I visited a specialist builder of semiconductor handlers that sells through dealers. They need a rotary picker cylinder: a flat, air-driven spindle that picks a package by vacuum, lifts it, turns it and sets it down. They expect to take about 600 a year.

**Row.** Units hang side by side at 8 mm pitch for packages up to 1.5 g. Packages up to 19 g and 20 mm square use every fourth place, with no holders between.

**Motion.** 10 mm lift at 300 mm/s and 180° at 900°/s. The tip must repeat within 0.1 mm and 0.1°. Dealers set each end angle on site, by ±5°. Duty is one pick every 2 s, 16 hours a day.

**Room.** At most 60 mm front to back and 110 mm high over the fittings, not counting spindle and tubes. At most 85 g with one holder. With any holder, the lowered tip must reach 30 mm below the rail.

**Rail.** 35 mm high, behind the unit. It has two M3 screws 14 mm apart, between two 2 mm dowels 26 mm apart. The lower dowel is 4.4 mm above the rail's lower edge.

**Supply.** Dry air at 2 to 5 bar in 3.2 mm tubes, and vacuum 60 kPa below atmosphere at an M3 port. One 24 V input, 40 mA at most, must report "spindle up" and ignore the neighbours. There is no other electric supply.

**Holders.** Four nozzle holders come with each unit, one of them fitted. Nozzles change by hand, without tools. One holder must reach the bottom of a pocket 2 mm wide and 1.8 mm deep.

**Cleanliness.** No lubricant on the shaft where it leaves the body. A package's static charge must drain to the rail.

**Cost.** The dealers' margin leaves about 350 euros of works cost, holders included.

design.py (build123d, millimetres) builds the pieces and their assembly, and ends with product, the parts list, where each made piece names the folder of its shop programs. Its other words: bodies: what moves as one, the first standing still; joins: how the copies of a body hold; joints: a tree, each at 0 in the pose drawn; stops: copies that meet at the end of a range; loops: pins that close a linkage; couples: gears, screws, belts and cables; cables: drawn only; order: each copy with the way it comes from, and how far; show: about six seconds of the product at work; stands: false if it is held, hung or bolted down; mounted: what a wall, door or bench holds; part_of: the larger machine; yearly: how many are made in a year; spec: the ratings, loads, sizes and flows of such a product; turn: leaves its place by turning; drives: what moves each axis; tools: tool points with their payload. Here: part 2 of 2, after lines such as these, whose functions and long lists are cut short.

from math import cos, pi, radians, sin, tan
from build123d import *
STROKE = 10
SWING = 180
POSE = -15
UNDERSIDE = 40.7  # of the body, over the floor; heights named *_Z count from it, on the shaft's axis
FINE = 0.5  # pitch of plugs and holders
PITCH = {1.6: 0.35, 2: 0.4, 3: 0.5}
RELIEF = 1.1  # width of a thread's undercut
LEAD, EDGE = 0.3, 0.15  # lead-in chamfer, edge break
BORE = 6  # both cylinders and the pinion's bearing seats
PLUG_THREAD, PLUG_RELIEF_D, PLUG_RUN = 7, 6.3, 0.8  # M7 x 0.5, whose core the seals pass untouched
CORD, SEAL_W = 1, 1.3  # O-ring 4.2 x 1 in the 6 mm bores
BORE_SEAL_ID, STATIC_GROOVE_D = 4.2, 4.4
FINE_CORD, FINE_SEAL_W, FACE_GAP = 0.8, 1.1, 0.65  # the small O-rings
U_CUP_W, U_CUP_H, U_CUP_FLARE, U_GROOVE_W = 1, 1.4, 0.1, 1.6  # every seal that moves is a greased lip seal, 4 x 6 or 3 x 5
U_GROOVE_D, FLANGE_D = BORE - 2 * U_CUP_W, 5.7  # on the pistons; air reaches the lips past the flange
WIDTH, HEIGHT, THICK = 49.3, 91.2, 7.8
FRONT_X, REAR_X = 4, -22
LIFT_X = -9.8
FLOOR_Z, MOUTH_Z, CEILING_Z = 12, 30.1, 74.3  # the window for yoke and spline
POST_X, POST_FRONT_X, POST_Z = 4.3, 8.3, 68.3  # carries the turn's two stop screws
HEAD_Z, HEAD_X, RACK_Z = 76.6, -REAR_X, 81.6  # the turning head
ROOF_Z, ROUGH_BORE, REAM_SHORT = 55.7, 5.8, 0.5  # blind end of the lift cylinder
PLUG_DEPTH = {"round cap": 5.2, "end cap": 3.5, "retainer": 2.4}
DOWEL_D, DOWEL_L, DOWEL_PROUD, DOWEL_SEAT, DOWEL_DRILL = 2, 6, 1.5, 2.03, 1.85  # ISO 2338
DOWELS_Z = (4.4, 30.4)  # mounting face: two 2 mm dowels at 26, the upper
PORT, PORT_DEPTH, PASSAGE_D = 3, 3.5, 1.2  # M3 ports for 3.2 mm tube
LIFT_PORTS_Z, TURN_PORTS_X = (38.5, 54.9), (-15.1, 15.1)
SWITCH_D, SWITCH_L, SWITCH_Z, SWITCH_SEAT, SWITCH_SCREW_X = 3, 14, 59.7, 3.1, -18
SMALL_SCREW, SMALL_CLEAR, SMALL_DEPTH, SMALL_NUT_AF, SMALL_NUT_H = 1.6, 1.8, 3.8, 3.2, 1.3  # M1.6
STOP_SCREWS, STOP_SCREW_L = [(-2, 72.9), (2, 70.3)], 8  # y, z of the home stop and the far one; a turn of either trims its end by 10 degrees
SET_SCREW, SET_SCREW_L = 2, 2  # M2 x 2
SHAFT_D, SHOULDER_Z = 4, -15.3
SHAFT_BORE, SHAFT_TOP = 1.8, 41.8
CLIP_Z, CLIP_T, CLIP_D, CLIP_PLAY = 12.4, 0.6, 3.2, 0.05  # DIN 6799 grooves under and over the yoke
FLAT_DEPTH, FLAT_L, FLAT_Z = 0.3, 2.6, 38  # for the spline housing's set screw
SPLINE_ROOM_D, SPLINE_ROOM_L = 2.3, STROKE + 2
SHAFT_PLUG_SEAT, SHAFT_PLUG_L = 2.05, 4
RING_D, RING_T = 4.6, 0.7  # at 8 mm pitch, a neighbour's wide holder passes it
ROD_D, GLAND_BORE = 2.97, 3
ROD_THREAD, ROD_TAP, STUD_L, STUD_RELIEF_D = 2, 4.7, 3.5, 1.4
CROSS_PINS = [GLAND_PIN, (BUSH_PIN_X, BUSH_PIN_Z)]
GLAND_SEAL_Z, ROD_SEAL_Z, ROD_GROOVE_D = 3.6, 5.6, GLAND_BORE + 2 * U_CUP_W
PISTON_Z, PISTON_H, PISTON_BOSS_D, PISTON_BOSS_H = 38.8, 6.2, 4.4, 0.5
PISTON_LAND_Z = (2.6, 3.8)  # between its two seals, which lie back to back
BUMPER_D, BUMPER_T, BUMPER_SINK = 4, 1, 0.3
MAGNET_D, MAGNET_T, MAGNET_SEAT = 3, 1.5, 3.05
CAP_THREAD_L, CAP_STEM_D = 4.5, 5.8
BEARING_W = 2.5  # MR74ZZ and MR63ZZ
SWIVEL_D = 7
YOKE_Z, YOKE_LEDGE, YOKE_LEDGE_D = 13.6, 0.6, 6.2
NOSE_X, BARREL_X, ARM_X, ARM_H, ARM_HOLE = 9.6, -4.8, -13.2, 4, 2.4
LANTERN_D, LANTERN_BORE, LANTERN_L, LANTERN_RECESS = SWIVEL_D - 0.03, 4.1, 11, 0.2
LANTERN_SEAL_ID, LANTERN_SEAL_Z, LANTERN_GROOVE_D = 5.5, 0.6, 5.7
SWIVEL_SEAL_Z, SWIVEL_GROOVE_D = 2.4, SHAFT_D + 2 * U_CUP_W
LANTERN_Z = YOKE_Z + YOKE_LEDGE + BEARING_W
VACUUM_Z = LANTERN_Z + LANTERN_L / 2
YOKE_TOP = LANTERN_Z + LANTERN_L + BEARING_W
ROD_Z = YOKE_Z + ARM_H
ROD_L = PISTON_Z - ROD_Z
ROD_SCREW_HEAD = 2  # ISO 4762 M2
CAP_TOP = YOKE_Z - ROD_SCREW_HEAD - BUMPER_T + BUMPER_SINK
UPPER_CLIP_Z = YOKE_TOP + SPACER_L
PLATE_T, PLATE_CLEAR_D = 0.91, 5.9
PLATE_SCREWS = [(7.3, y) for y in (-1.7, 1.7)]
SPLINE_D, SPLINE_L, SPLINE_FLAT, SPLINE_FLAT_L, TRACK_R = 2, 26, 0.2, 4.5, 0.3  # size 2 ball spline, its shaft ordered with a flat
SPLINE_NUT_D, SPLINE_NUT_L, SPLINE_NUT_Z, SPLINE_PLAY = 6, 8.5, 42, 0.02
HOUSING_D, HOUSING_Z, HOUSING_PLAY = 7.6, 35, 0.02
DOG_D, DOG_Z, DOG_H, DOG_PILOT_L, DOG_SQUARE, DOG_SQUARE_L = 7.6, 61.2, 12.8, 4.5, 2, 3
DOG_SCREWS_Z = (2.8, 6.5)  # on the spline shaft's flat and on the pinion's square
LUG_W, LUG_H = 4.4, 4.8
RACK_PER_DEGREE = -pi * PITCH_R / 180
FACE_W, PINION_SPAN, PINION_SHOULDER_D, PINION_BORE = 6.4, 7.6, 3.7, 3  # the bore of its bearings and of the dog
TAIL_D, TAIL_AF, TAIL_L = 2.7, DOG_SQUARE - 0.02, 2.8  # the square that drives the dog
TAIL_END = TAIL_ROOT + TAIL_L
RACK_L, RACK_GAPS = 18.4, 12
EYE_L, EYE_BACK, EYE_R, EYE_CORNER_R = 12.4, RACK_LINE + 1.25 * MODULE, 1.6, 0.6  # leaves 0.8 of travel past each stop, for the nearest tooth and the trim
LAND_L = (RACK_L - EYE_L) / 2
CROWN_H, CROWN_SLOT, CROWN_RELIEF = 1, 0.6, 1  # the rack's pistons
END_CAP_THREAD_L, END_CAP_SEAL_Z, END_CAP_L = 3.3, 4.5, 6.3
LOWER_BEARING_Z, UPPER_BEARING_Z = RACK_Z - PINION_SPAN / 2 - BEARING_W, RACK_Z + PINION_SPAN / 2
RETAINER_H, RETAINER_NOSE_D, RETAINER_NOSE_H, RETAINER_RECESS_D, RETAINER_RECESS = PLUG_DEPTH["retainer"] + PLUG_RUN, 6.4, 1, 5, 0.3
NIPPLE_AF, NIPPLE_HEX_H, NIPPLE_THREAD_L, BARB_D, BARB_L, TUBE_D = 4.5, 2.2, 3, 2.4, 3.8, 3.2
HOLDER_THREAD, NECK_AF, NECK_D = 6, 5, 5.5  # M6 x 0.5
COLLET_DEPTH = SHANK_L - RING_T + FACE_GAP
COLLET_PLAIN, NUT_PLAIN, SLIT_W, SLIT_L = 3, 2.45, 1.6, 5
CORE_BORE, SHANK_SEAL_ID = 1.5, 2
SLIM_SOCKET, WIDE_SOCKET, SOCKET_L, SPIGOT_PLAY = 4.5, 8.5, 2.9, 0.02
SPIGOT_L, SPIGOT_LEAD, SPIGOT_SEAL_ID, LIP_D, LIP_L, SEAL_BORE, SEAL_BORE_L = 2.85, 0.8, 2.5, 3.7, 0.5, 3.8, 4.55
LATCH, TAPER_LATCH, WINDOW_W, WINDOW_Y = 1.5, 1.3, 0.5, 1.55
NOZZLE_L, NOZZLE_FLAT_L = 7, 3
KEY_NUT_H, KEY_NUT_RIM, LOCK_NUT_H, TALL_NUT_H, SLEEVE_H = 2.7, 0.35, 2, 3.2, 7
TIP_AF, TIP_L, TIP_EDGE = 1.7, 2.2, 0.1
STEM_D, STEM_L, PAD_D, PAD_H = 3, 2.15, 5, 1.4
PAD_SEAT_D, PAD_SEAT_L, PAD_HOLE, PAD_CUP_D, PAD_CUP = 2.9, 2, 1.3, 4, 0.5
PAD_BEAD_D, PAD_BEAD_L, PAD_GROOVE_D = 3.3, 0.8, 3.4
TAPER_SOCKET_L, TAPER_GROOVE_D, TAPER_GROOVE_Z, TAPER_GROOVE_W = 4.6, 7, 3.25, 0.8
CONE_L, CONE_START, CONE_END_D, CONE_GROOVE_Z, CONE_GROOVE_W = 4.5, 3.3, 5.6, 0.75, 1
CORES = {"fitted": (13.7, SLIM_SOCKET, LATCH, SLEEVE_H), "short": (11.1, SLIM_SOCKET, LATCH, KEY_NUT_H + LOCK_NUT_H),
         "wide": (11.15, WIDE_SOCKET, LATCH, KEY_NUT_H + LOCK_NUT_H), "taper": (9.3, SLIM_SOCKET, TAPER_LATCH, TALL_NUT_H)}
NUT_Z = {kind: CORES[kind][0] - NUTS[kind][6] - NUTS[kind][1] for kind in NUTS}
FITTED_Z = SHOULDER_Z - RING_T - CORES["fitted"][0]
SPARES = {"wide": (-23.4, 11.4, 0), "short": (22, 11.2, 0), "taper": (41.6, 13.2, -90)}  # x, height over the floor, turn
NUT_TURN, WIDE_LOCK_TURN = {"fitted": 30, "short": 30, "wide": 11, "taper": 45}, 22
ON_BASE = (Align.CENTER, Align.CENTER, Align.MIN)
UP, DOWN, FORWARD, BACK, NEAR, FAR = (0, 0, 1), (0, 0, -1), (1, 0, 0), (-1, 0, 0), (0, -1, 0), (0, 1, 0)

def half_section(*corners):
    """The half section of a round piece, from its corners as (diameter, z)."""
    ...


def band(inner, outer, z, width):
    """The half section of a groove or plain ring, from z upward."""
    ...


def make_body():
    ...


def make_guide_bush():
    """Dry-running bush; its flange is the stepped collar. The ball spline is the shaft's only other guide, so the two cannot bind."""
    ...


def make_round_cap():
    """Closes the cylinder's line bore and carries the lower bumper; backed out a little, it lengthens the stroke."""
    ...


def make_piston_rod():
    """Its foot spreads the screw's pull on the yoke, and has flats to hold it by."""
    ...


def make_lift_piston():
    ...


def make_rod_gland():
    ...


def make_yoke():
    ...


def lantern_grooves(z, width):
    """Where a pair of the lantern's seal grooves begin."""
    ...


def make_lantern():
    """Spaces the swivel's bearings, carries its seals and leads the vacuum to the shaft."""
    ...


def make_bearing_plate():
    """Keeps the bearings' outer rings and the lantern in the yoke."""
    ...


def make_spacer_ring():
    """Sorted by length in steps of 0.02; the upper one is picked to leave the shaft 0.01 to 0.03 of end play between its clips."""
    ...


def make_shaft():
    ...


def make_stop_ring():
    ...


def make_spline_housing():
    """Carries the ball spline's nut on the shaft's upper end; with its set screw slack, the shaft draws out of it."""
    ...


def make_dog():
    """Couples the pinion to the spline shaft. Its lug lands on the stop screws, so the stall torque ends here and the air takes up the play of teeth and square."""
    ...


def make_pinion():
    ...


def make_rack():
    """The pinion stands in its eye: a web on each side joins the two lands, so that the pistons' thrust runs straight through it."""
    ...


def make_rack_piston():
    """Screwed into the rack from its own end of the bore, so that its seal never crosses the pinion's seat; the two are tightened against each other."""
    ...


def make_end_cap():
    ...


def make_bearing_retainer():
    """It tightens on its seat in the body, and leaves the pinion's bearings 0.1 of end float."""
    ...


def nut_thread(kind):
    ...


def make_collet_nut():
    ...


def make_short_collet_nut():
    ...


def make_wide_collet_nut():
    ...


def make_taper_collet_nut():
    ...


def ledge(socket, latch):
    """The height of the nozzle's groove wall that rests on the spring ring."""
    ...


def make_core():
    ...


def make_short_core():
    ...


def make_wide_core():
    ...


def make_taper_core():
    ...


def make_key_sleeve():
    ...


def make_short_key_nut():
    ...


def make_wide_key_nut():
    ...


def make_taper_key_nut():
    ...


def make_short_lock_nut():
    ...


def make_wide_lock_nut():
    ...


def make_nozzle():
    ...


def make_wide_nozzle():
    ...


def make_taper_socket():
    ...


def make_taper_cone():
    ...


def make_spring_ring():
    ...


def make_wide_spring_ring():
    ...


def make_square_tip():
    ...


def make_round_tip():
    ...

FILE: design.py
def make_pad():
    top = STEM_L + PAD_SEAT_L
    with BuildPart() as pad:
        revolve(half_section((PAD_HOLE, top), (PAD_SEAT_D, top), (PAD_BEAD_D, top + EDGE - PAD_BEAD_L), (STEM_D, top - PAD_BEAD_L),
                             (STEM_D, 0), (PAD_D, 0), (PAD_D, -PAD_H), (PAD_CUP_D, -PAD_H), (PAD_HOLE, PAD_CUP - PAD_H)), Axis.Z)
        fillet(pad.edges().filter_by(GeomType.CIRCLE).group_by(SortBy.RADIUS)[-1], EDGE)
    return pad.part


# ---- Bought parts
def make_o_ring(bore, cord):
    with BuildPart() as ring:
        Torus((bore + cord) / 2, cord / 2)
    return ring.part


def make_lip_seal(bore):
    """A U-cup standing on its heel, its two lips drawn free."""
    middle, flare = bore + U_CUP_W, U_CUP_W + 2 * U_CUP_FLARE
    side = [(U_CUP_W - 0.1, 0), (flare, U_CUP_H - EDGE), (flare - 0.4, U_CUP_H), (0.3, 0.6)]
    with BuildPart() as seal:
        revolve(half_section(*[(middle + w, z) for w, z in side], *[(middle - w, z) for w, z in side[::-1]]), Axis.Z)
    return seal.part


def spline_section(play=0.0):
    """The spline shaft with its two ball tracks."""
    with BuildSketch() as sketch:
        Circle((SPLINE_D + play) / 2)
        with GridLocations(0, SPLINE_D + TRACK_R, 1, 2):
            Circle(TRACK_R - play / 2, mode=Mode.SUBTRACT)
    return sketch.sketch


def make_spline_shaft():
    """Its upper end is at z = 0."""
    with BuildPart() as shaft:
        extrude(spline_section(), -SPLINE_L)
        with Locations((SPLINE_D / 2 - SPLINE_FLAT, 0, 0)):
            Box(SPLINE_D, SPLINE_D, SPLINE_FLAT_L, align=(Align.MIN, Align.CENTER, Align.MAX), mode=Mode.SUBTRACT)
    return shaft.part


def make_spline_nut():
    with BuildPart() as nut:
        add(make_disc(SPLINE_NUT_D, SPLINE_NUT_L, EDGE))
        extrude(spline_section(SPLINE_PLAY), SPLINE_NUT_L, mode=Mode.SUBTRACT)
    return nut.part


def make_disc(d, length, edge=0.0):
    """A dowel, magnet or bumper, standing on z = 0."""
    with BuildPart() as disc:
        Cylinder(d / 2, length, align=ON_BASE)
        if edge:
            chamfer(disc.edges().filter_by(GeomType.CIRCLE), edge)
    return disc.part


def make_inner_ring(bore):
    with BuildPart() as ring:
        revolve(band(bore, bore + 0.9, 0, BEARING_W), Axis.Z)
    return ring.part


def make_outer_ring(bore, d):
    """With its balls and its two sunk shields."""
    with BuildPart() as ring:
        revolve(band(d - 0.9, d, 0, BEARING_W), Axis.Z)
        revolve(band(bore + 1.1, d, EDGE, BEARING_W - 2 * EDGE), Axis.Z)
    return ring.part


def make_screw(d, length, head_d=0.0, head_h=0.0, key=0.9):
    """ISO 4762 cap screw; without a head, ISO 4026 set screw."""
    with BuildPart() as screw:
        revolve(half_section((0, 0), (d, 0), (d, 0.12 * d - length), (0.76 * d, -length), (0, -length)), Axis.Z)
        if head_d:
            Cylinder(head_d / 2, head_h, align=ON_BASE)
        with BuildSketch(Plane.XY.offset(head_h)):
            RegularPolygon(key / 2, 6, major_radius=False)
        extrude(amount=-0.55 * head_h or -0.4 * d, mode=Mode.SUBTRACT)
    return screw.part


def make_stop_nut():
    """ISO 4032 M1.6."""
    with BuildPart() as nut:
        with BuildSketch():
            RegularPolygon(SMALL_NUT_AF / 2, 6, major_radius=False)
            Circle(SMALL_SCREW / 2, mode=Mode.SUBTRACT)
        extrude(amount=SMALL_NUT_H)
    return nut.part


def make_e_clip():
    """DIN 6799 - 3.2, open toward +x."""
    with BuildPart() as clip:
        with BuildSketch():
            Circle(3.5)
            Circle(CLIP_D / 2, mode=Mode.SUBTRACT)
            Rectangle(4, 2.7, align=(Align.MIN, Align.CENTER), mode=Mode.SUBTRACT)
        extrude(amount=CLIP_T)
    return clip.part


def make_nipple():
    top = NIPPLE_HEX_H + BARB_L
    with BuildPart() as nipple:
        with BuildSketch():
            RegularPolygon(NIPPLE_AF / 2, 6, major_radius=False)
        extrude(amount=NIPPLE_HEX_H)
        revolve(half_section((0, -NIPPLE_THREAD_L), (PORT - 2 * LEAD, -NIPPLE_THREAD_L), (PORT, LEAD - NIPPLE_THREAD_L), (PORT, NIPPLE_HEX_H), (BARB_D - 0.4, NIPPLE_HEX_H),
                             (BARB_D - 0.4, top - 1.8), (BARB_D, top - 1.8), (BARB_D - 0.7, top), (0, top)), Axis.Z)
        Hole(PASSAGE_D / 2)
    return nipple.part


def at(z, x=0.0, y=0.0, way=UP, turn=0):
    """A place on the body, with the piece's z along way."""
    return Location(Plane((x, y, UNDERSIDE + z), x_dir=FORWARD if way[0] == 0 else (0, 0, -way[0]), z_dir=way)) * Rot(Z=turn)


HOLDERS = {"fitted": at(FITTED_Z, turn=POSE), **{kind: Pos(x, 0, z) * Rot(Z=turn) for kind, (x, z, turn) in SPARES.items()}}
RACK = at(RACK_Z, RACK_PER_DEGREE * (POSE + SWING / 2), way=FORWARD)
RACK_ENDS = [RACK * Rot(X=flip) * Pos(Z=RACK_L / 2) for flip in (180, 0)]
END_CAPS = [at(RACK_Z, side * HEAD_X, way=(side, 0, 0)) for side in (-1, 1)]
NIPPLES = [*[(z, REAR_X, 0, BACK) for z in LIFT_PORTS_Z], *[(HEIGHT, x, 0, UP) for x in TURN_PORTS_X], (VACUUM_Z, NOSE_X, 0, FORWARD)]
SWIVEL_BEARINGS_Z = (LANTERN_Z - BEARING_W, LANTERN_Z + LANTERN_L)
SWIVEL_HEELS_Z = (SWIVEL_SEAL_Z + U_GROOVE_W, LANTERN_L - SWIVEL_SEAL_Z - U_GROOVE_W)  # the lips face the outside air
DOG_TURN = POSE - 90  # at home the lug points to -y, and it swings round the back


def on(kind, z=0.0, turn=0):
    """A place on a holder."""
    return HOLDERS[kind] * Pos(Z=z) * Rot(Z=turn)


if __name__ == "__main__":
    end_cap, rack_piston, nozzle, square_tip, slim_ring = make_end_cap(), make_rack_piston(), make_nozzle(), make_square_tip(), make_spring_ring()
    dowel, bumper, nipple, lip_seal = make_disc(DOWEL_D, DOWEL_L, 0.2), make_disc(BUMPER_D, BUMPER_T), make_nipple(), make_lip_seal(U_GROOVE_D)
    set_screw, plate_screw, bore_seal = make_screw(SET_SCREW, SET_SCREW_L), make_screw(SMALL_SCREW, 4, 3, 1.6, 1.5), make_o_ring(BORE_SEAL_ID, CORD)
    stop_screw, stop_nut, e_clip, spacer_ring = make_screw(SMALL_SCREW, STOP_SCREW_L, key=0.7), make_stop_nut(), make_e_clip(), make_spacer_ring()
    assembly = Compound(children=[
        at(0) * make_body(),  # Body-1
        at(0) * make_guide_bush(),  # Guide bush-1
        *[at(z, REAR_X - DOWEL_PROUD, way=FORWARD) * dowel for z in DOWELS_Z],  # Dowel
        *[at(z, LUG_W / 2 + STOP_SCREW_L, y, FORWARD) * stop_screw for y, z in STOP_SCREWS],  # Stop screw
        *[at(z, POST_FRONT_X, y, FORWARD) * stop_nut for y, z in STOP_SCREWS],  # Stop nut
        *[at(*place) * nipple for place in NIPPLES],  # Nipple
        at(SWITCH_Z, REAR_X, way=FORWARD) * make_disc(SWITCH_D, SWITCH_L, 0.2),  # Position switch-1
        at(SWITCH_Z, SWITCH_SCREW_X, -SWITCH_D / 2 - SET_SCREW_L, NEAR) * set_screw,  # Set screw-1
        at(0, LIFT_X) * make_round_cap(),  # Round cap-1
        *[at(z - BUMPER_SINK, LIFT_X) * bumper for z in (CAP_TOP, PISTON_Z + PISTON_H)],  # Bumper
        at(MOUTH_Z, LIFT_X) * make_rod_gland(),  # Rod gland-1
        *[at(z, x, -DOWEL_L / 2, FAR) * dowel for x, z in CROSS_PINS],  # Cross pin
        at(MOUTH_Z + GLAND_SEAL_Z + SEAL_W / 2, LIFT_X) * bore_seal,  # Gland seal-1
        at(MOUTH_Z + ROD_SEAL_Z, LIFT_X) * make_lip_seal(GLAND_BORE),  # Rod seal-1
        at(ROD_Z, LIFT_X) * make_piston_rod(),  # Piston rod-1
        at(PISTON_Z, LIFT_X) * make_lift_piston(),  # Lift piston-1
        *[at(PISTON_Z + z, LIFT_X, way=way) * lip_seal for z, way in zip(PISTON_LAND_Z, (DOWN, UP))],  # Piston seal
        at(PISTON_Z + PISTON_H - BUMPER_SINK - MAGNET_T, LIFT_X) * make_disc(MAGNET_D, MAGNET_T, EDGE),  # Magnet-1
        at(YOKE_Z, LIFT_X, way=DOWN) * make_screw(ROD_THREAD, 8, 3.8, ROD_SCREW_HEAD, 1.5),  # Rod screw-1
        at(YOKE_Z) * make_yoke(),  # Yoke-1
        *[at(z) * make_outer_ring(SHAFT_D, SWIVEL_D) for z in SWIVEL_BEARINGS_Z],  # Swivel bearing outer
        *[at(z) * make_inner_ring(SHAFT_D) for z in SWIVEL_BEARINGS_Z],  # Swivel bearing inner
        at(LANTERN_Z) * make_lantern(),  # Lantern-1
        *[at(LANTERN_Z + z + FINE_SEAL_W / 2) * make_o_ring(LANTERN_SEAL_ID, FINE_CORD) for z in lantern_grooves(LANTERN_SEAL_Z, FINE_SEAL_W)],  # Lantern seal
        *[at(LANTERN_Z + z, way=way) * lip_seal for z, way in zip(SWIVEL_HEELS_Z, (DOWN, UP))],  # Swivel seal
        at(YOKE_TOP) * make_bearing_plate(),  # Bearing plate-1
        *[at(YOKE_TOP + PLATE_T, x, y) * plate_screw for x, y in PLATE_SCREWS],  # Plate screw
        at(0, turn=POSE) * make_shaft(),  # Shaft-1
        at(SHAFT_TOP - SPLINE_ROOM_L - SHAFT_PLUG_L) * make_disc(DOWEL_D, SHAFT_PLUG_L, 0.2),  # Shaft plug-1
        *[at(z, turn=90) * e_clip for z in (CLIP_Z, UPPER_CLIP_Z)],  # E-clip
        *[at(z) * spacer_ring for z in (CLIP_Z + CLIP_T, YOKE_TOP)],  # Spacer ring
        at(HOUSING_Z, turn=POSE) * make_spline_housing(),  # Spline housing-1
        at(FLAT_Z, turn=POSE) * Pos(Y=FLAT_DEPTH - SHAFT_D / 2 - SET_SCREW_L) * Rot(X=90) * set_screw,  # Set screw-2
        at(SPLINE_NUT_Z, turn=DOG_TURN) * make_spline_nut(),  # Spline nut-1
        at(RACK_Z - TAIL_END, turn=DOG_TURN) * make_spline_shaft(),  # Spline shaft-1
        at(DOG_Z, turn=DOG_TURN) * make_dog(),  # Dog-1
        at(DOG_Z + DOG_SCREWS_Z[0], turn=DOG_TURN) * Pos(X=SPLINE_D / 2 - SPLINE_FLAT + SET_SCREW_L) * Rot(Y=90) * set_screw,  # Set screw-3
        at(DOG_Z + DOG_SCREWS_Z[1], turn=DOG_TURN) * Pos(X=TAIL_AF / 2 + SET_SCREW_L) * Rot(Y=90) * set_screw,  # Set screw-4
        at(RACK_Z, turn=POSE) * make_pinion(),  # Pinion-1
        *[at(z) * make_outer_ring(PINION_BORE, BORE) for z in (LOWER_BEARING_Z, UPPER_BEARING_Z)],  # Pinion bearing outer
        *[at(z) * make_inner_ring(PINION_BORE) for z in (LOWER_BEARING_Z, UPPER_BEARING_Z)],  # Pinion bearing inner
        at(HEIGHT - RETAINER_H) * make_bearing_retainer(),  # Bearing retainer-1
        RACK * make_rack(),  # Rack-1
        *[place * rack_piston for place in RACK_ENDS],  # Rack piston
        *[place * lip_seal for place in RACK_ENDS],  # Rack seal
        *[place * end_cap for place in END_CAPS],  # End cap
        *[place * Pos(Z=-END_CAP_SEAL_Z - SEAL_W / 2) * bore_seal for place in END_CAPS],  # Cap seal
        at(SHOULDER_Z - RING_T) * make_stop_ring(),  # Stop ring-1
        on("fitted") * make_core(),  # Core-1
        on("fitted", NUT_Z["fitted"], NUT_TURN["fitted"]) * make_collet_nut(),  # Collet nut-1
        on("fitted") * make_key_sleeve(),  # Key sleeve-1
        on("short") * make_short_core(),  # Short core-1
        on("short", NUT_Z["short"], NUT_TURN["short"]) * make_short_collet_nut(),  # Short collet nut-1
        on("short") * make_short_key_nut(),  # Short key nut-1
        on("short", KEY_NUT_H) * make_short_lock_nut(),  # Short lock nut-1
        *[on(kind) * nozzle for kind in ("fitted", "short")],  # Nozzle
        *[on(kind, -NOZZLE_L) * square_tip for kind in ("fitted", "short")],  # Square tip
        on("wide") * make_wide_core(),  # Wide core-1
        on("wide", NUT_Z["wide"], NUT_TURN["wide"]) * make_wide_collet_nut(),  # Wide collet nut-1
        on("wide") * make_wide_key_nut(),  # Wide key nut-1
        on("wide", KEY_NUT_H, WIDE_LOCK_TURN) * make_wide_lock_nut(),  # Wide lock nut-1
        on("wide") * make_wide_nozzle(),  # Wide nozzle-1
        on("wide", ledge(WIDE_SOCKET, LATCH)) * make_wide_spring_ring(),  # Wide spring ring-1
        on("wide", -NOZZLE_L - STEM_L) * make_pad(),  # Pad-1
        on("taper") * make_taper_core(),  # Taper core-1
        on("taper", NUT_Z["taper"], NUT_TURN["taper"]) * make_taper_collet_nut(),  # Taper collet nut-1
        on("taper") * make_taper_key_nut(),  # Taper key nut-1
        on("taper") * make_taper_socket(),  # Taper socket-1
        on("taper", -TAPER_SOCKET_L) * make_taper_cone(),  # Taper cone-1
        on("taper", -TAPER_SOCKET_L - CONE_L) * make_round_tip(),  # Round tip-1
        *[on(kind, ledge(SLIM_SOCKET, CORES[kind][2])) * slim_ring for kind in ("fitted", "short", "taper")],  # Spring ring
        *[on(kind, CORES[kind][0] - COLLET_DEPTH + FACE_GAP / 2) * make_o_ring(SHANK_SEAL_ID, FINE_CORD) for kind in CORES],  # Shank seal
        *[on(kind, -SPIGOT_L - FINE_SEAL_W / 2) * make_o_ring(SPIGOT_SEAL_ID, FINE_CORD) for kind in CORES],  # Nozzle seal
    ])


# ---- The product
def thread(male, d, start, end):
    """A thread between two points, or between two heights on the piece's axis."""
    start, end = [p if isinstance(p, tuple) else (0, 0, p) for p in (start, end)]
    return {"male": male, "d": d, "pitch": PITCH.get(d, FINE), "from": start, "to": end}


def made(name, material, finish, *threads, **more):
    return {name: {"folder": name.lower().replace(" ", "_"), "material": material, "finish": finish, **({"threads": list(threads)} if threads else {}), **more}}


def o_ring(bore, cord):
    return {"bought": f"ORING {bore}x{cord}", "material": "rubber NBR"}


def u_cup(bore):
    return {"bought": f"low-friction pneumatic lip seal, U-cup {bore}x{bore + 2 * U_CUP_W}x{U_CUP_H}, greased", "material": "rubber NBR", "finish": "black rubber", "grams": 0.02}


def put(copy, way=None, travel=10, **more):
    return {"put": [copy] if isinstance(copy, str) else copy, **({"from": way, "travel": travel} if way else {}), **more}


def group(name, *steps):
    return {"group": name, "steps": list(steps)}


def point(z, x=0.0, y=0.0):
    return x, y, UNDERSIDE + z


def bearing(name, n):
    return [f"{name} bearing outer-{n}", f"{name} bearing inner-{n}"]


ALUMINIUM, STAINLESS, HARD_STAINLESS = "aluminium 6061-T6", "stainless steel 303", "stainless steel 420"
# Tips, pad and bush are ordered in conductive grades; through the masked, bare seats of nozzle and body, and the nozzles' bare notches, they drain a package's charge to the host
DRY_PLASTIC = "acetal (POM)"  # carbon-filled POM-C ELS, under 1e6 ohm, which is cut and fitted as the plain grade
PAD_RUBBER = "rubber NBR"  # its conductive compound, under 1e6 ohm
ANODISED, STEEL, GREY_PLASTIC = "#aab0a8 anodised aluminium", "#aab0a8 stainless steel", "#aab0a8 plastic"
PREFIX = {"fitted": "", "short": "Short ", "wide": "Wide ", "taper": "Taper "}
CORE_NAME, NUT_NAME = [{kind: (PREFIX[kind] + name).capitalize() for kind in CORES} for name in ("core", "collet nut")]
SEAT_NUTS = {"fitted": {"Key sleeve": SLEEVE_H}, "short": {"Short key nut": KEY_NUT_H, "Short lock nut": LOCK_NUT_H},
             "wide": {"Wide key nut": KEY_NUT_H, "Wide lock nut": LOCK_NUT_H}, "taper": {"Taper key nut": TALL_NUT_H}}
# Each nozzle, its spring ring, and what is fitted to its lower end
NOZZLES = {"fitted": ("Nozzle-1", "Spring ring-1", "Square tip-1"), "short": ("Nozzle-2", "Spring ring-2", "Square tip-2"),
           "wide": ("Wide nozzle-1", "Wide spring ring-1", "Pad-1"), "taper": ("Taper socket-1", "Spring ring-3", "Taper cone-1", "Round tip-1")}
SEAL_NUMBER = {kind: n + 1 for n, kind in enumerate(CORES)}


def holder_copies(kind):
    return [f"{name}-1" for name in (CORE_NAME[kind], NUT_NAME[kind], *SEAT_NUTS[kind])] + [f"{name} seal-{SEAL_NUMBER[kind]}" for name in ("Shank", "Nozzle")] + list(NOZZLES[kind])


def holder_steps(kind):
    """The holder is built on its core, the nozzle beside it."""
    socket, ring, *tips = NOZZLES[kind]
    return [group(f"{kind} core", put(f"{CORE_NAME[kind]}-1"), *[put(f"{name}-1", UP, 16) for name in (*SEAT_NUTS[kind], NUT_NAME[kind])],
                  put(f"Shank seal-{SEAL_NUMBER[kind]}", UP), put(f"Nozzle seal-{SEAL_NUMBER[kind]}", DOWN)),
            put(f"@{kind} core", DOWN),
            group(f"{kind} nozzle", put(socket), put(ring, UP), *[put(tip, DOWN) for tip in tips]),
            put(f"@{kind} nozzle", DOWN)]


def tube(body, nipple, *way):
    """A 3.2 mm tube from a nipple's barb to the host."""
    z, x, y, out = nipple
    return {"d": TUBE_D, "finish": "#5b8fc9 plastic", "through": [[body, point(z + out[2] * NIPPLE_HEX_H, x + out[0] * NIPPLE_HEX_H), out], *way]}


SCREW_WAY = (sin(radians(POSE)), -cos(radians(POSE)), 0)  # of the set screws that turn with the spindle
HOST_Z = HEIGHT + 22  # where tubes and lead are cut off
TIP_Z = FITTED_Z - NOZZLE_L - TIP_L
GRAMS, SPARE_GRAMS = 73, 16

product = {
    "name": "Rotary picker cylinder",
    "yearly": 600,
    "part_of": "semiconductor handler",
    "stands": False,
    "mounted": ["Body-1", *[f"{NUT_NAME[kind]}-1" for kind in SPARES]],  # only the body is bolted on; the spare holders are loose accessories
    "pieces": {
        **made("Body", ALUMINIUM, ANODISED, thread(False, PLUG_THREAD, (LIFT_X, 0, 0), (LIFT_X, 0, PLUG_DEPTH["round cap"])),
               thread(False, PLUG_THREAD, HEIGHT, HEIGHT - PLUG_DEPTH["retainer"]),
               *[thread(False, PLUG_THREAD, (side * HEAD_X, 0, RACK_Z), (side * (HEAD_X - PLUG_DEPTH["end cap"]), 0, RACK_Z)) for side in (-1, 1)]),
        **made("Guide bush", DRY_PLASTIC, GREY_PLASTIC),
        **made("Round cap", ALUMINIUM, ANODISED, thread(True, PLUG_THREAD, RELIEF, CAP_THREAD_L)),
        **made("Piston rod", STAINLESS, STEEL, thread(True, ROD_THREAD, ROD_L + RELIEF, ROD_L + STUD_L)),
        **made("Lift piston", "brass C360", "brass", thread(False, ROD_THREAD, 0, PISTON_H - BUMPER_SINK - MAGNET_T)),
        **made("Rod gland", "phosphor bronze", "bronze"),
        **made("Yoke", ALUMINIUM, ANODISED),
        **made("Lantern", ALUMINIUM, "aluminium"),
        **made("Bearing plate", "stainless steel 304", STEEL),
        **made("Dog", HARD_STAINLESS, STEEL),
        **made("Spacer ring", STAINLESS, STEEL),
        **made("Shaft", HARD_STAINLESS, STEEL),
        **made("Stop ring", STAINLESS, STEEL),
        **made("Spline housing", STAINLESS, STEEL),
        **made("Pinion", HARD_STAINLESS, STEEL),
        **made("Rack", "phosphor bronze", "bronze", *[thread(False, ROD_THREAD, side * RACK_L / 2, side * EYE_L / 2) for side in (-1, 1)]),
        **made("Rack piston", "brass C360", "brass", thread(True, ROD_THREAD, -CROWN_RELIEF, -LAND_L)),
        **made("End cap", ALUMINIUM, ANODISED, thread(True, PLUG_THREAD, -RELIEF, -END_CAP_THREAD_L)),
        **made("Bearing retainer", ALUMINIUM, ANODISED, thread(True, PLUG_THREAD, RETAINER_NOSE_H, RETAINER_H)),
        **{name: piece for kind in CORES for entry in (
            made(CORE_NAME[kind], STAINLESS, STEEL, thread(True, HOLDER_THREAD, 0, CORES[kind][0] - COLLET_PLAIN)),
            made(NUT_NAME[kind], STAINLESS, STEEL, thread(False, HOLDER_THREAD, 0, nut_thread(kind))),
            *[made(nut, STAINLESS, STEEL, thread(False, HOLDER_THREAD, 0, height)) for nut, height in SEAT_NUTS[kind].items()]) for name, piece in entry.items()},
        **made("Nozzle", ALUMINIUM, ANODISED),
        **made("Wide nozzle", ALUMINIUM, ANODISED),
        **made("Taper socket", ALUMINIUM, ANODISED),
        **made("Taper cone", ALUMINIUM, ANODISED),
        **made("Spring ring", "stainless spring steel 301", STEEL, flexible=True),
        **made("Wide spring ring", "stainless spring steel 301", STEEL, flexible=True),
        **made("Square tip", DRY_PLASTIC, GREY_PLASTIC),
        **made("Round tip", DRY_PLASTIC, GREY_PLASTIC),
        **made("Pad", PAD_RUBBER, "#aab0a8 rubber"),
        "Dowel": {"bought": "ISO2338 2x6", "finish": STEEL},
        "Cross pin": {"bought": "ISO2338 2x6"},
        "Shaft plug": {"bought": "ISO2338 2x4"},
        "Set screw": {"bought": "ISO4026 M2x2"},
        "Rod screw": {"bought": "ISO4762 M2x8"},
        "Plate screw": {"bought": "ISO4762 M1.6x4"},
        "Stop screw": {"bought": "ISO4026 M1.6x8"},
        "Stop nut": {"bought": "ISO4032 M1.6"},
        "E-clip": {"bought": "DIN6799 3.2"},
        "Magnet": {"bought": "MAGNET 3x1.5"},
        "Nipple": {"bought": "barb fitting M3 for 3.2 mm tube, with gasket", "material": "brass C360", "finish": "nickel", "grams": 0.5,
                   "threads": [thread(True, PORT, 0, -NIPPLE_THREAD_L)]},
        "Bumper": {"bought": "urethane bumper disc 4 x 1", "material": "TPU", "finish": "#d9a441 rubber", "grams": 0.02},
        # It lets go although the magnets of the neighbours in a row stand beside it
        "Position switch": {"bought": "two-wire solid-state cylinder switch 3 x 14, sensing 5 from its tip, on at 2.8 mT, off at 2.2 mT, 24 V 40 mA, with lead",
                            "material": "PBT-GF30", "finish": "black plastic", "grams": 0.4},
        **{f"Swivel bearing {ring}": {"bought": "ball bearing MR74ZZ 4x7x2.5", "material": "stainless steel 420", "finish": "steel", "grams": grams} for ring, grams in (("outer", 0.22), ("inner", 0.1))},
        **{f"Pinion bearing {ring}": {"bought": "ball bearing MR63ZZ 3x6x2.5", "material": "stainless steel 420", "finish": "steel", "grams": grams} for ring, grams in (("outer", 0.19), ("inner", 0.08))},
        **{f"Spline {part}": {"bought": "miniature ball spline size 2 (as LSAG2), no play, sealed nut 6x8.5, shaft 2x26, 0.28 N m", "material": "bearing steel 100Cr6", "finish": "steel", "grams": grams}
           for part, grams in (("nut", 1), ("shaft", 0.6))},
        **{f"{name} seal": u_cup(bore) for name, bore in (("Piston", U_GROOVE_D), ("Rack", U_GROOVE_D), ("Swivel", SHAFT_D), ("Rod", GLAND_BORE))},
        **{f"{name} seal": o_ring(BORE_SEAL_ID, CORD) for name in ("Gland", "Cap")},
        **{f"{name} seal": o_ring(bore, FINE_CORD) for name, bore in (("Lantern", LANTERN_SEAL_ID), ("Shank", SHANK_SEAL_ID), ("Nozzle", SPIGOT_SEAL_ID))},
    },
    "bodies": {
        "frame": ["Body-1"],
        "yoke": ["Yoke-1", "Piston rod-1", "Lift piston-1", "Magnet-1", "Bumper-2", "Rod screw-1", "Lantern-1", "Bearing plate-1", "Nipple-5",
                 *[f"{name}-{n}" for name in ("Piston seal", "Swivel bearing outer", "Lantern seal", "Swivel seal", "Plate screw") for n in (1, 2)]],
        "spindle": ["Shaft-1", "Shaft plug-1", "Spline housing-1", "Set screw-2", "Spline nut-1", "Stop ring-1", *holder_copies("fitted"),
                    *[f"{name}-{n}" for name in ("E-clip", "Spacer ring", "Swivel bearing inner") for n in (1, 2)]],
        "pinion": ["Pinion-1", "Pinion bearing inner-1", "Pinion bearing inner-2", "Dog-1", "Set screw-3", "Set screw-4", "Spline shaft-1"],
        "rack": ["Rack-1", "Rack piston-1", "Rack piston-2", "Rack seal-1", "Rack seal-2"],
    },
    "joins": [
        ["Guide bush-1", "Body-1", "press"],
        ["Bumper-1", "Round cap-1", "glue"], ["Bumper-2", "Lift piston-1", "glue"], ["Magnet-1", "Lift piston-1", "glue"],
        # Retaining compound
        *[[copy, "Body-1", "glue"] for copy in ("Dowel-1", "Dowel-2", "Cross pin-1", "Cross pin-2")],
        ["Shaft plug-1", "Shaft-1", "glue"], ["Stop ring-1", "Shaft-1", "glue"], ["Spline nut-1", "Spline housing-1", "glue"], ["Taper cone-1", "Taper socket-1", "glue"],
        # Medium thread locker, which a key or screwdriver undoes
        *[[copy, "Body-1", "glue"] for copy in ("Round cap-1", "End cap-1", "End cap-2", "Bearing retainer-1", "Set screw-1")],
        ["Lift piston-1", "Piston rod-1", "glue"], ["Rod screw-1", "Piston rod-1", "glue"], ["Set screw-2", "Spline housing-1", "glue"],
        ["Set screw-3", "Dog-1", "glue"], ["Set screw-4", "Dog-1", "glue"],
        *[[f"{name}-{n}", part, "glue"] for name, part in (("Rack piston", "Rack-1"), ("Plate screw", "Yoke-1")) for n in (1, 2)],
        ["Key sleeve-1", "Core-1", "glue"], ["Taper key nut-1", "Taper core-1", "glue"],
        ["Core-1", "Shaft-1", "clamp"],  # a collet, closed by the cone in its nut
        # Tips and pad, each with a barb or bead behind its seat
        ["Square tip-1", "Nozzle-1", "press"], ["Square tip-2", "Nozzle-2", "press"], ["Round tip-1", "Taper cone-1", "press"], ["Pad-1", "Wide nozzle-1", "press"],
        *[[f"Shank seal-{SEAL_NUMBER[kind]}", f"{CORE_NAME[kind]}-1", "press"] for kind in CORES],
        *[[ring, f"{CORE_NAME[kind]}-1", "snap"] for kind, (_, ring, *_) in NOZZLES.items()],
    ],
    "joints": [
        {"name": "lift", "type": "slide", "on": "frame", "moves": "yoke", "at": point(PISTON_Z, LIFT_X), "axis": UP, "range": [0, STROKE]},
        {"name": "turn", "type": "hinge", "on": "yoke", "moves": "spindle", "at": point(VACUUM_Z), "axis": UP, "range": [-SWING - POSE, -POSE]},
        {"name": "spline", "type": "slide", "on": "spindle", "moves": "pinion", "at": point(SPLINE_NUT_Z + SPLINE_NUT_L / 2), "axis": DOWN, "range": [0, STROKE]},
        {"name": "rack", "type": "slide", "on": "frame", "moves": "rack", "at": point(RACK_Z), "axis": FORWARD,
         "range": [RACK_PER_DEGREE * -POSE, RACK_PER_DEGREE * (-SWING - POSE)]},
    ],
    "loops": [{"between": ["pinion", "frame"], "at": point(RACK_Z), "axis": UP}],  # the pinion turns in the body's bearings, and the ball spline's nut runs along its shaft
    "couples": [{"follows": "rack", "drive": "turn", "ratio": RACK_PER_DEGREE, "between": ["Rack-1", "Pinion-1"]}],
    "stops": [
        {"joint": "lift", "at": 0, "between": ["Rod screw-1", "Bumper-1"]},
        {"joint": "lift", "at": STROKE, "between": ["Bumper-2", "Body-1"]},
        {"joint": "turn", "at": -POSE, "between": ["Dog-1", "Stop screw-1"]},
        {"joint": "turn", "at": -SWING - POSE, "between": ["Dog-1", "Stop screw-2"]},
    ],
    # Turn: 11.0 mN m at 2 bar and 27.6 at 5; lip seals (0.04 N a mm of lip), teeth and lands take about 6 and 9 of these.
    "drives": [
        {"joint": "lift", "by": ["Body-1", "Lift piston-1"], "rated": 10, "peak": 14, "speed": 300, "brake": False},
        {"joint": "turn", "by": ["Body-1", "Rack piston-1"], "rated": 0.017, "peak": 0.027, "speed": 900, "brake": False},
    ],
    # The spindle's rated load, which it carries with the 5 mm pad; the 1.2 mm mouth of a small tip takes packages to 1.7 g (both at -60 kPa, four times safe)
    "tools": [{"on": "Shaft-1", "at": point(TIP_Z), "payload_kg": 0.019}],

    # Supply, all from the host, which also has the valves, the stop circuit, and on each of tubes 1 to 4 a meter-out speed controller that sets the drives' speeds:
    #   dry air, 2 to 5 bar, 5/2 valve 1: tube 1 lifts (under the piston), tube 2 lowers (over it)
    #   dry air, 2 to 5 bar, 5/2 valve 2: tube 3 turns the spindle out, tube 4 turns it home
    #   vacuum, -60 kPa, valve with blow-off: tube 5 to the yoke's swivel
    #   24 V DC input, 40 mA at most: the two-core lead of the position switch, which closes with the spindle up
    "cables": [
        tube("frame", NIPPLES[0], ["frame", point(LIFT_PORTS_Z[0], -31), BACK], ["frame", point(52, -44), UP], ["frame", point(HOST_Z, -44), UP]),
        tube("frame", NIPPLES[1], ["frame", point(LIFT_PORTS_Z[1], -28.5), BACK], ["frame", point(66, -40), UP], ["frame", point(HOST_Z, -40), UP]),
        tube("frame", NIPPLES[2], ["frame", point(HOST_Z, TURN_PORTS_X[0]), UP]),
        tube("frame", NIPPLES[3], ["frame", point(HOST_Z, TURN_PORTS_X[1]), UP]),
        tube("yoke", NIPPLES[4], ["yoke", point(VACUUM_Z, 18), FORWARD], ["yoke", point(42, 40), UP], ["frame", point(88, 30), UP], ["frame", point(HOST_Z, 30), UP]),
        {"d": 1.6, "finish": "black rubber", "through": [["frame", point(SWITCH_Z, REAR_X), BACK], ["frame", point(SWITCH_Z, -27), BACK], ["frame", point(68, -36), UP], ["frame", point(HOST_Z, -36), UP]]},
    ],
    "order": [
        put("Body-1"),
        put(["Dowel-1", "Dowel-2"], BACK),
        put("Guide bush-1", DOWN, 12),
        put("Cross pin-2", NEAR),
        group("gland", put("Rod gland-1"), put("Rod seal-1", UP), put("Gland seal-1", UP)),
        group("piston", put("Piston rod-1"), put("@gland", UP, 16), put("Lift piston-1", UP), put("Piston seal-1", UP), put("Piston seal-2", UP),
              put("Magnet-1", UP), put("Bumper-2", UP)),
        put("@piston", DOWN, 50),
        put("Cross pin-1", NEAR),
        group("lantern", put("Lantern-1"), put("Swivel seal-1", DOWN), put("Swivel seal-2", UP), put("Lantern seal-1", DOWN), put("Lantern seal-2", UP)),
        group("yoke", put("Yoke-1"), put(bearing("Swivel", 1), UP, 16), put("@lantern", UP, 14), put(bearing("Swivel", 2), UP), put("Bearing plate-1", UP),
              put(["Plate screw-1", "Plate screw-2"], UP), put("Nipple-5", FORWARD), put("Spacer ring-2", UP), put("Spacer ring-1", DOWN)),
        put("@yoke", NEAR),
        group("spline", put(["Spline nut-1", "Spline shaft-1"]), put("Spline housing-1", DOWN, 12), put("Dog-1", UP), put("Set screw-3", SCREW_WAY)),
        put("@spline", NEAR),
        group("shaft", put("Shaft-1"), put("Shaft plug-1", UP, 16)),
        put("@shaft", DOWN, 65),
        put(["E-clip-1", "E-clip-2"], NEAR),
        put("Set screw-2", SCREW_WAY),
        put(bearing("Pinion", 1), UP, 18),
        put("Rack-1", BACK, 35),
        put("Pinion-1", UP, 26),  # with the rack's eye centred under it and the lug at mid-swing, into the nearest tooth
        put(bearing("Pinion", 2), UP),
        put("Bearing retainer-1", UP),
        put("Set screw-4", SCREW_WAY),
        put("Rod screw-1", DOWN, 25),  # tightened while stroking, now that bush and spline guide the shaft, with the yoke flush with the body's faces
        group("round cap", put("Round cap-1"), put("Bumper-1", UP)),
        put("@round cap", DOWN, 14),
        *[step for n, way in ((1, BACK), (2, FORWARD)) for step in (
            group(f"rack piston {n}", put(f"Rack piston-{n}"), put(f"Rack seal-{n}", [-v for v in way])), put(f"@rack piston {n}", way, 22),
            group(f"end cap {n}", put(f"End cap-{n}"), put(f"Cap seal-{n}", [-v for v in way])), put(f"@end cap {n}", way))],
        put(["Nipple-1", "Nipple-2"], BACK),
        put(["Nipple-3", "Nipple-4"], UP),
        put("Position switch-1", BACK, 16),
        put("Set screw-1", NEAR),
        put(["Stop screw-1", "Stop screw-2"], FORWARD),
        put(["Stop nut-1", "Stop nut-2"], FORWARD),  # locked once both end angles are set under pressure
        put("Stop ring-1", DOWN),
        *[step for kind in CORES for step in holder_steps(kind)],
    ],
    "show": [
        {"move": {"lift": STROKE}, "seconds": 0.7},
        {"move": {"turn": -SWING - POSE}, "seconds": 1.2},
        {"move": {"lift": 0}, "seconds": 0.7},
        {"move": {"lift": STROKE}, "seconds": 0.7},
        {"move": {"turn": -POSE}, "seconds": 1.2},
        {"move": {"lift": 0}, "seconds": 0.7},
    ],
    "spec": {
        "grams": GRAMS + SPARE_GRAMS,
        "mates": [["Yoke-1", "M3"], ["Body-1", "M3"]],
        "volts": 24,
        "flows": [  # from each port's floor to its chamber, and from the nozzle to the vacuum port
            {"of": "air", "bar": 5, "in": point(LIFT_PORTS_Z[0], REAR_X + PORT_DEPTH), "out": point(PISTON_Z + STROKE / 2, LIFT_X - (BORE + GLAND_BORE) / 4), "open": {"lift": STROKE}, "bore": 0.8},
            {"of": "air", "bar": 5, "in": point(LIFT_PORTS_Z[1], REAR_X + PORT_DEPTH), "out": point(ROOF_Z - STROKE / 2, LIFT_X), "bore": 1},
            *[{"of": "air", "bar": 5, "in": point(HEIGHT - PORT_DEPTH, x), "out": point(RACK_Z, x), "bore": 0.8} for x in TURN_PORTS_X],
            {"of": "vacuum", "bar": 0.6, "in": point(FITTED_Z - SPIGOT_L), "out": point(VACUUM_Z, NOSE_X - PORT_DEPTH), "bore": 0.7},
        ],
    },
}
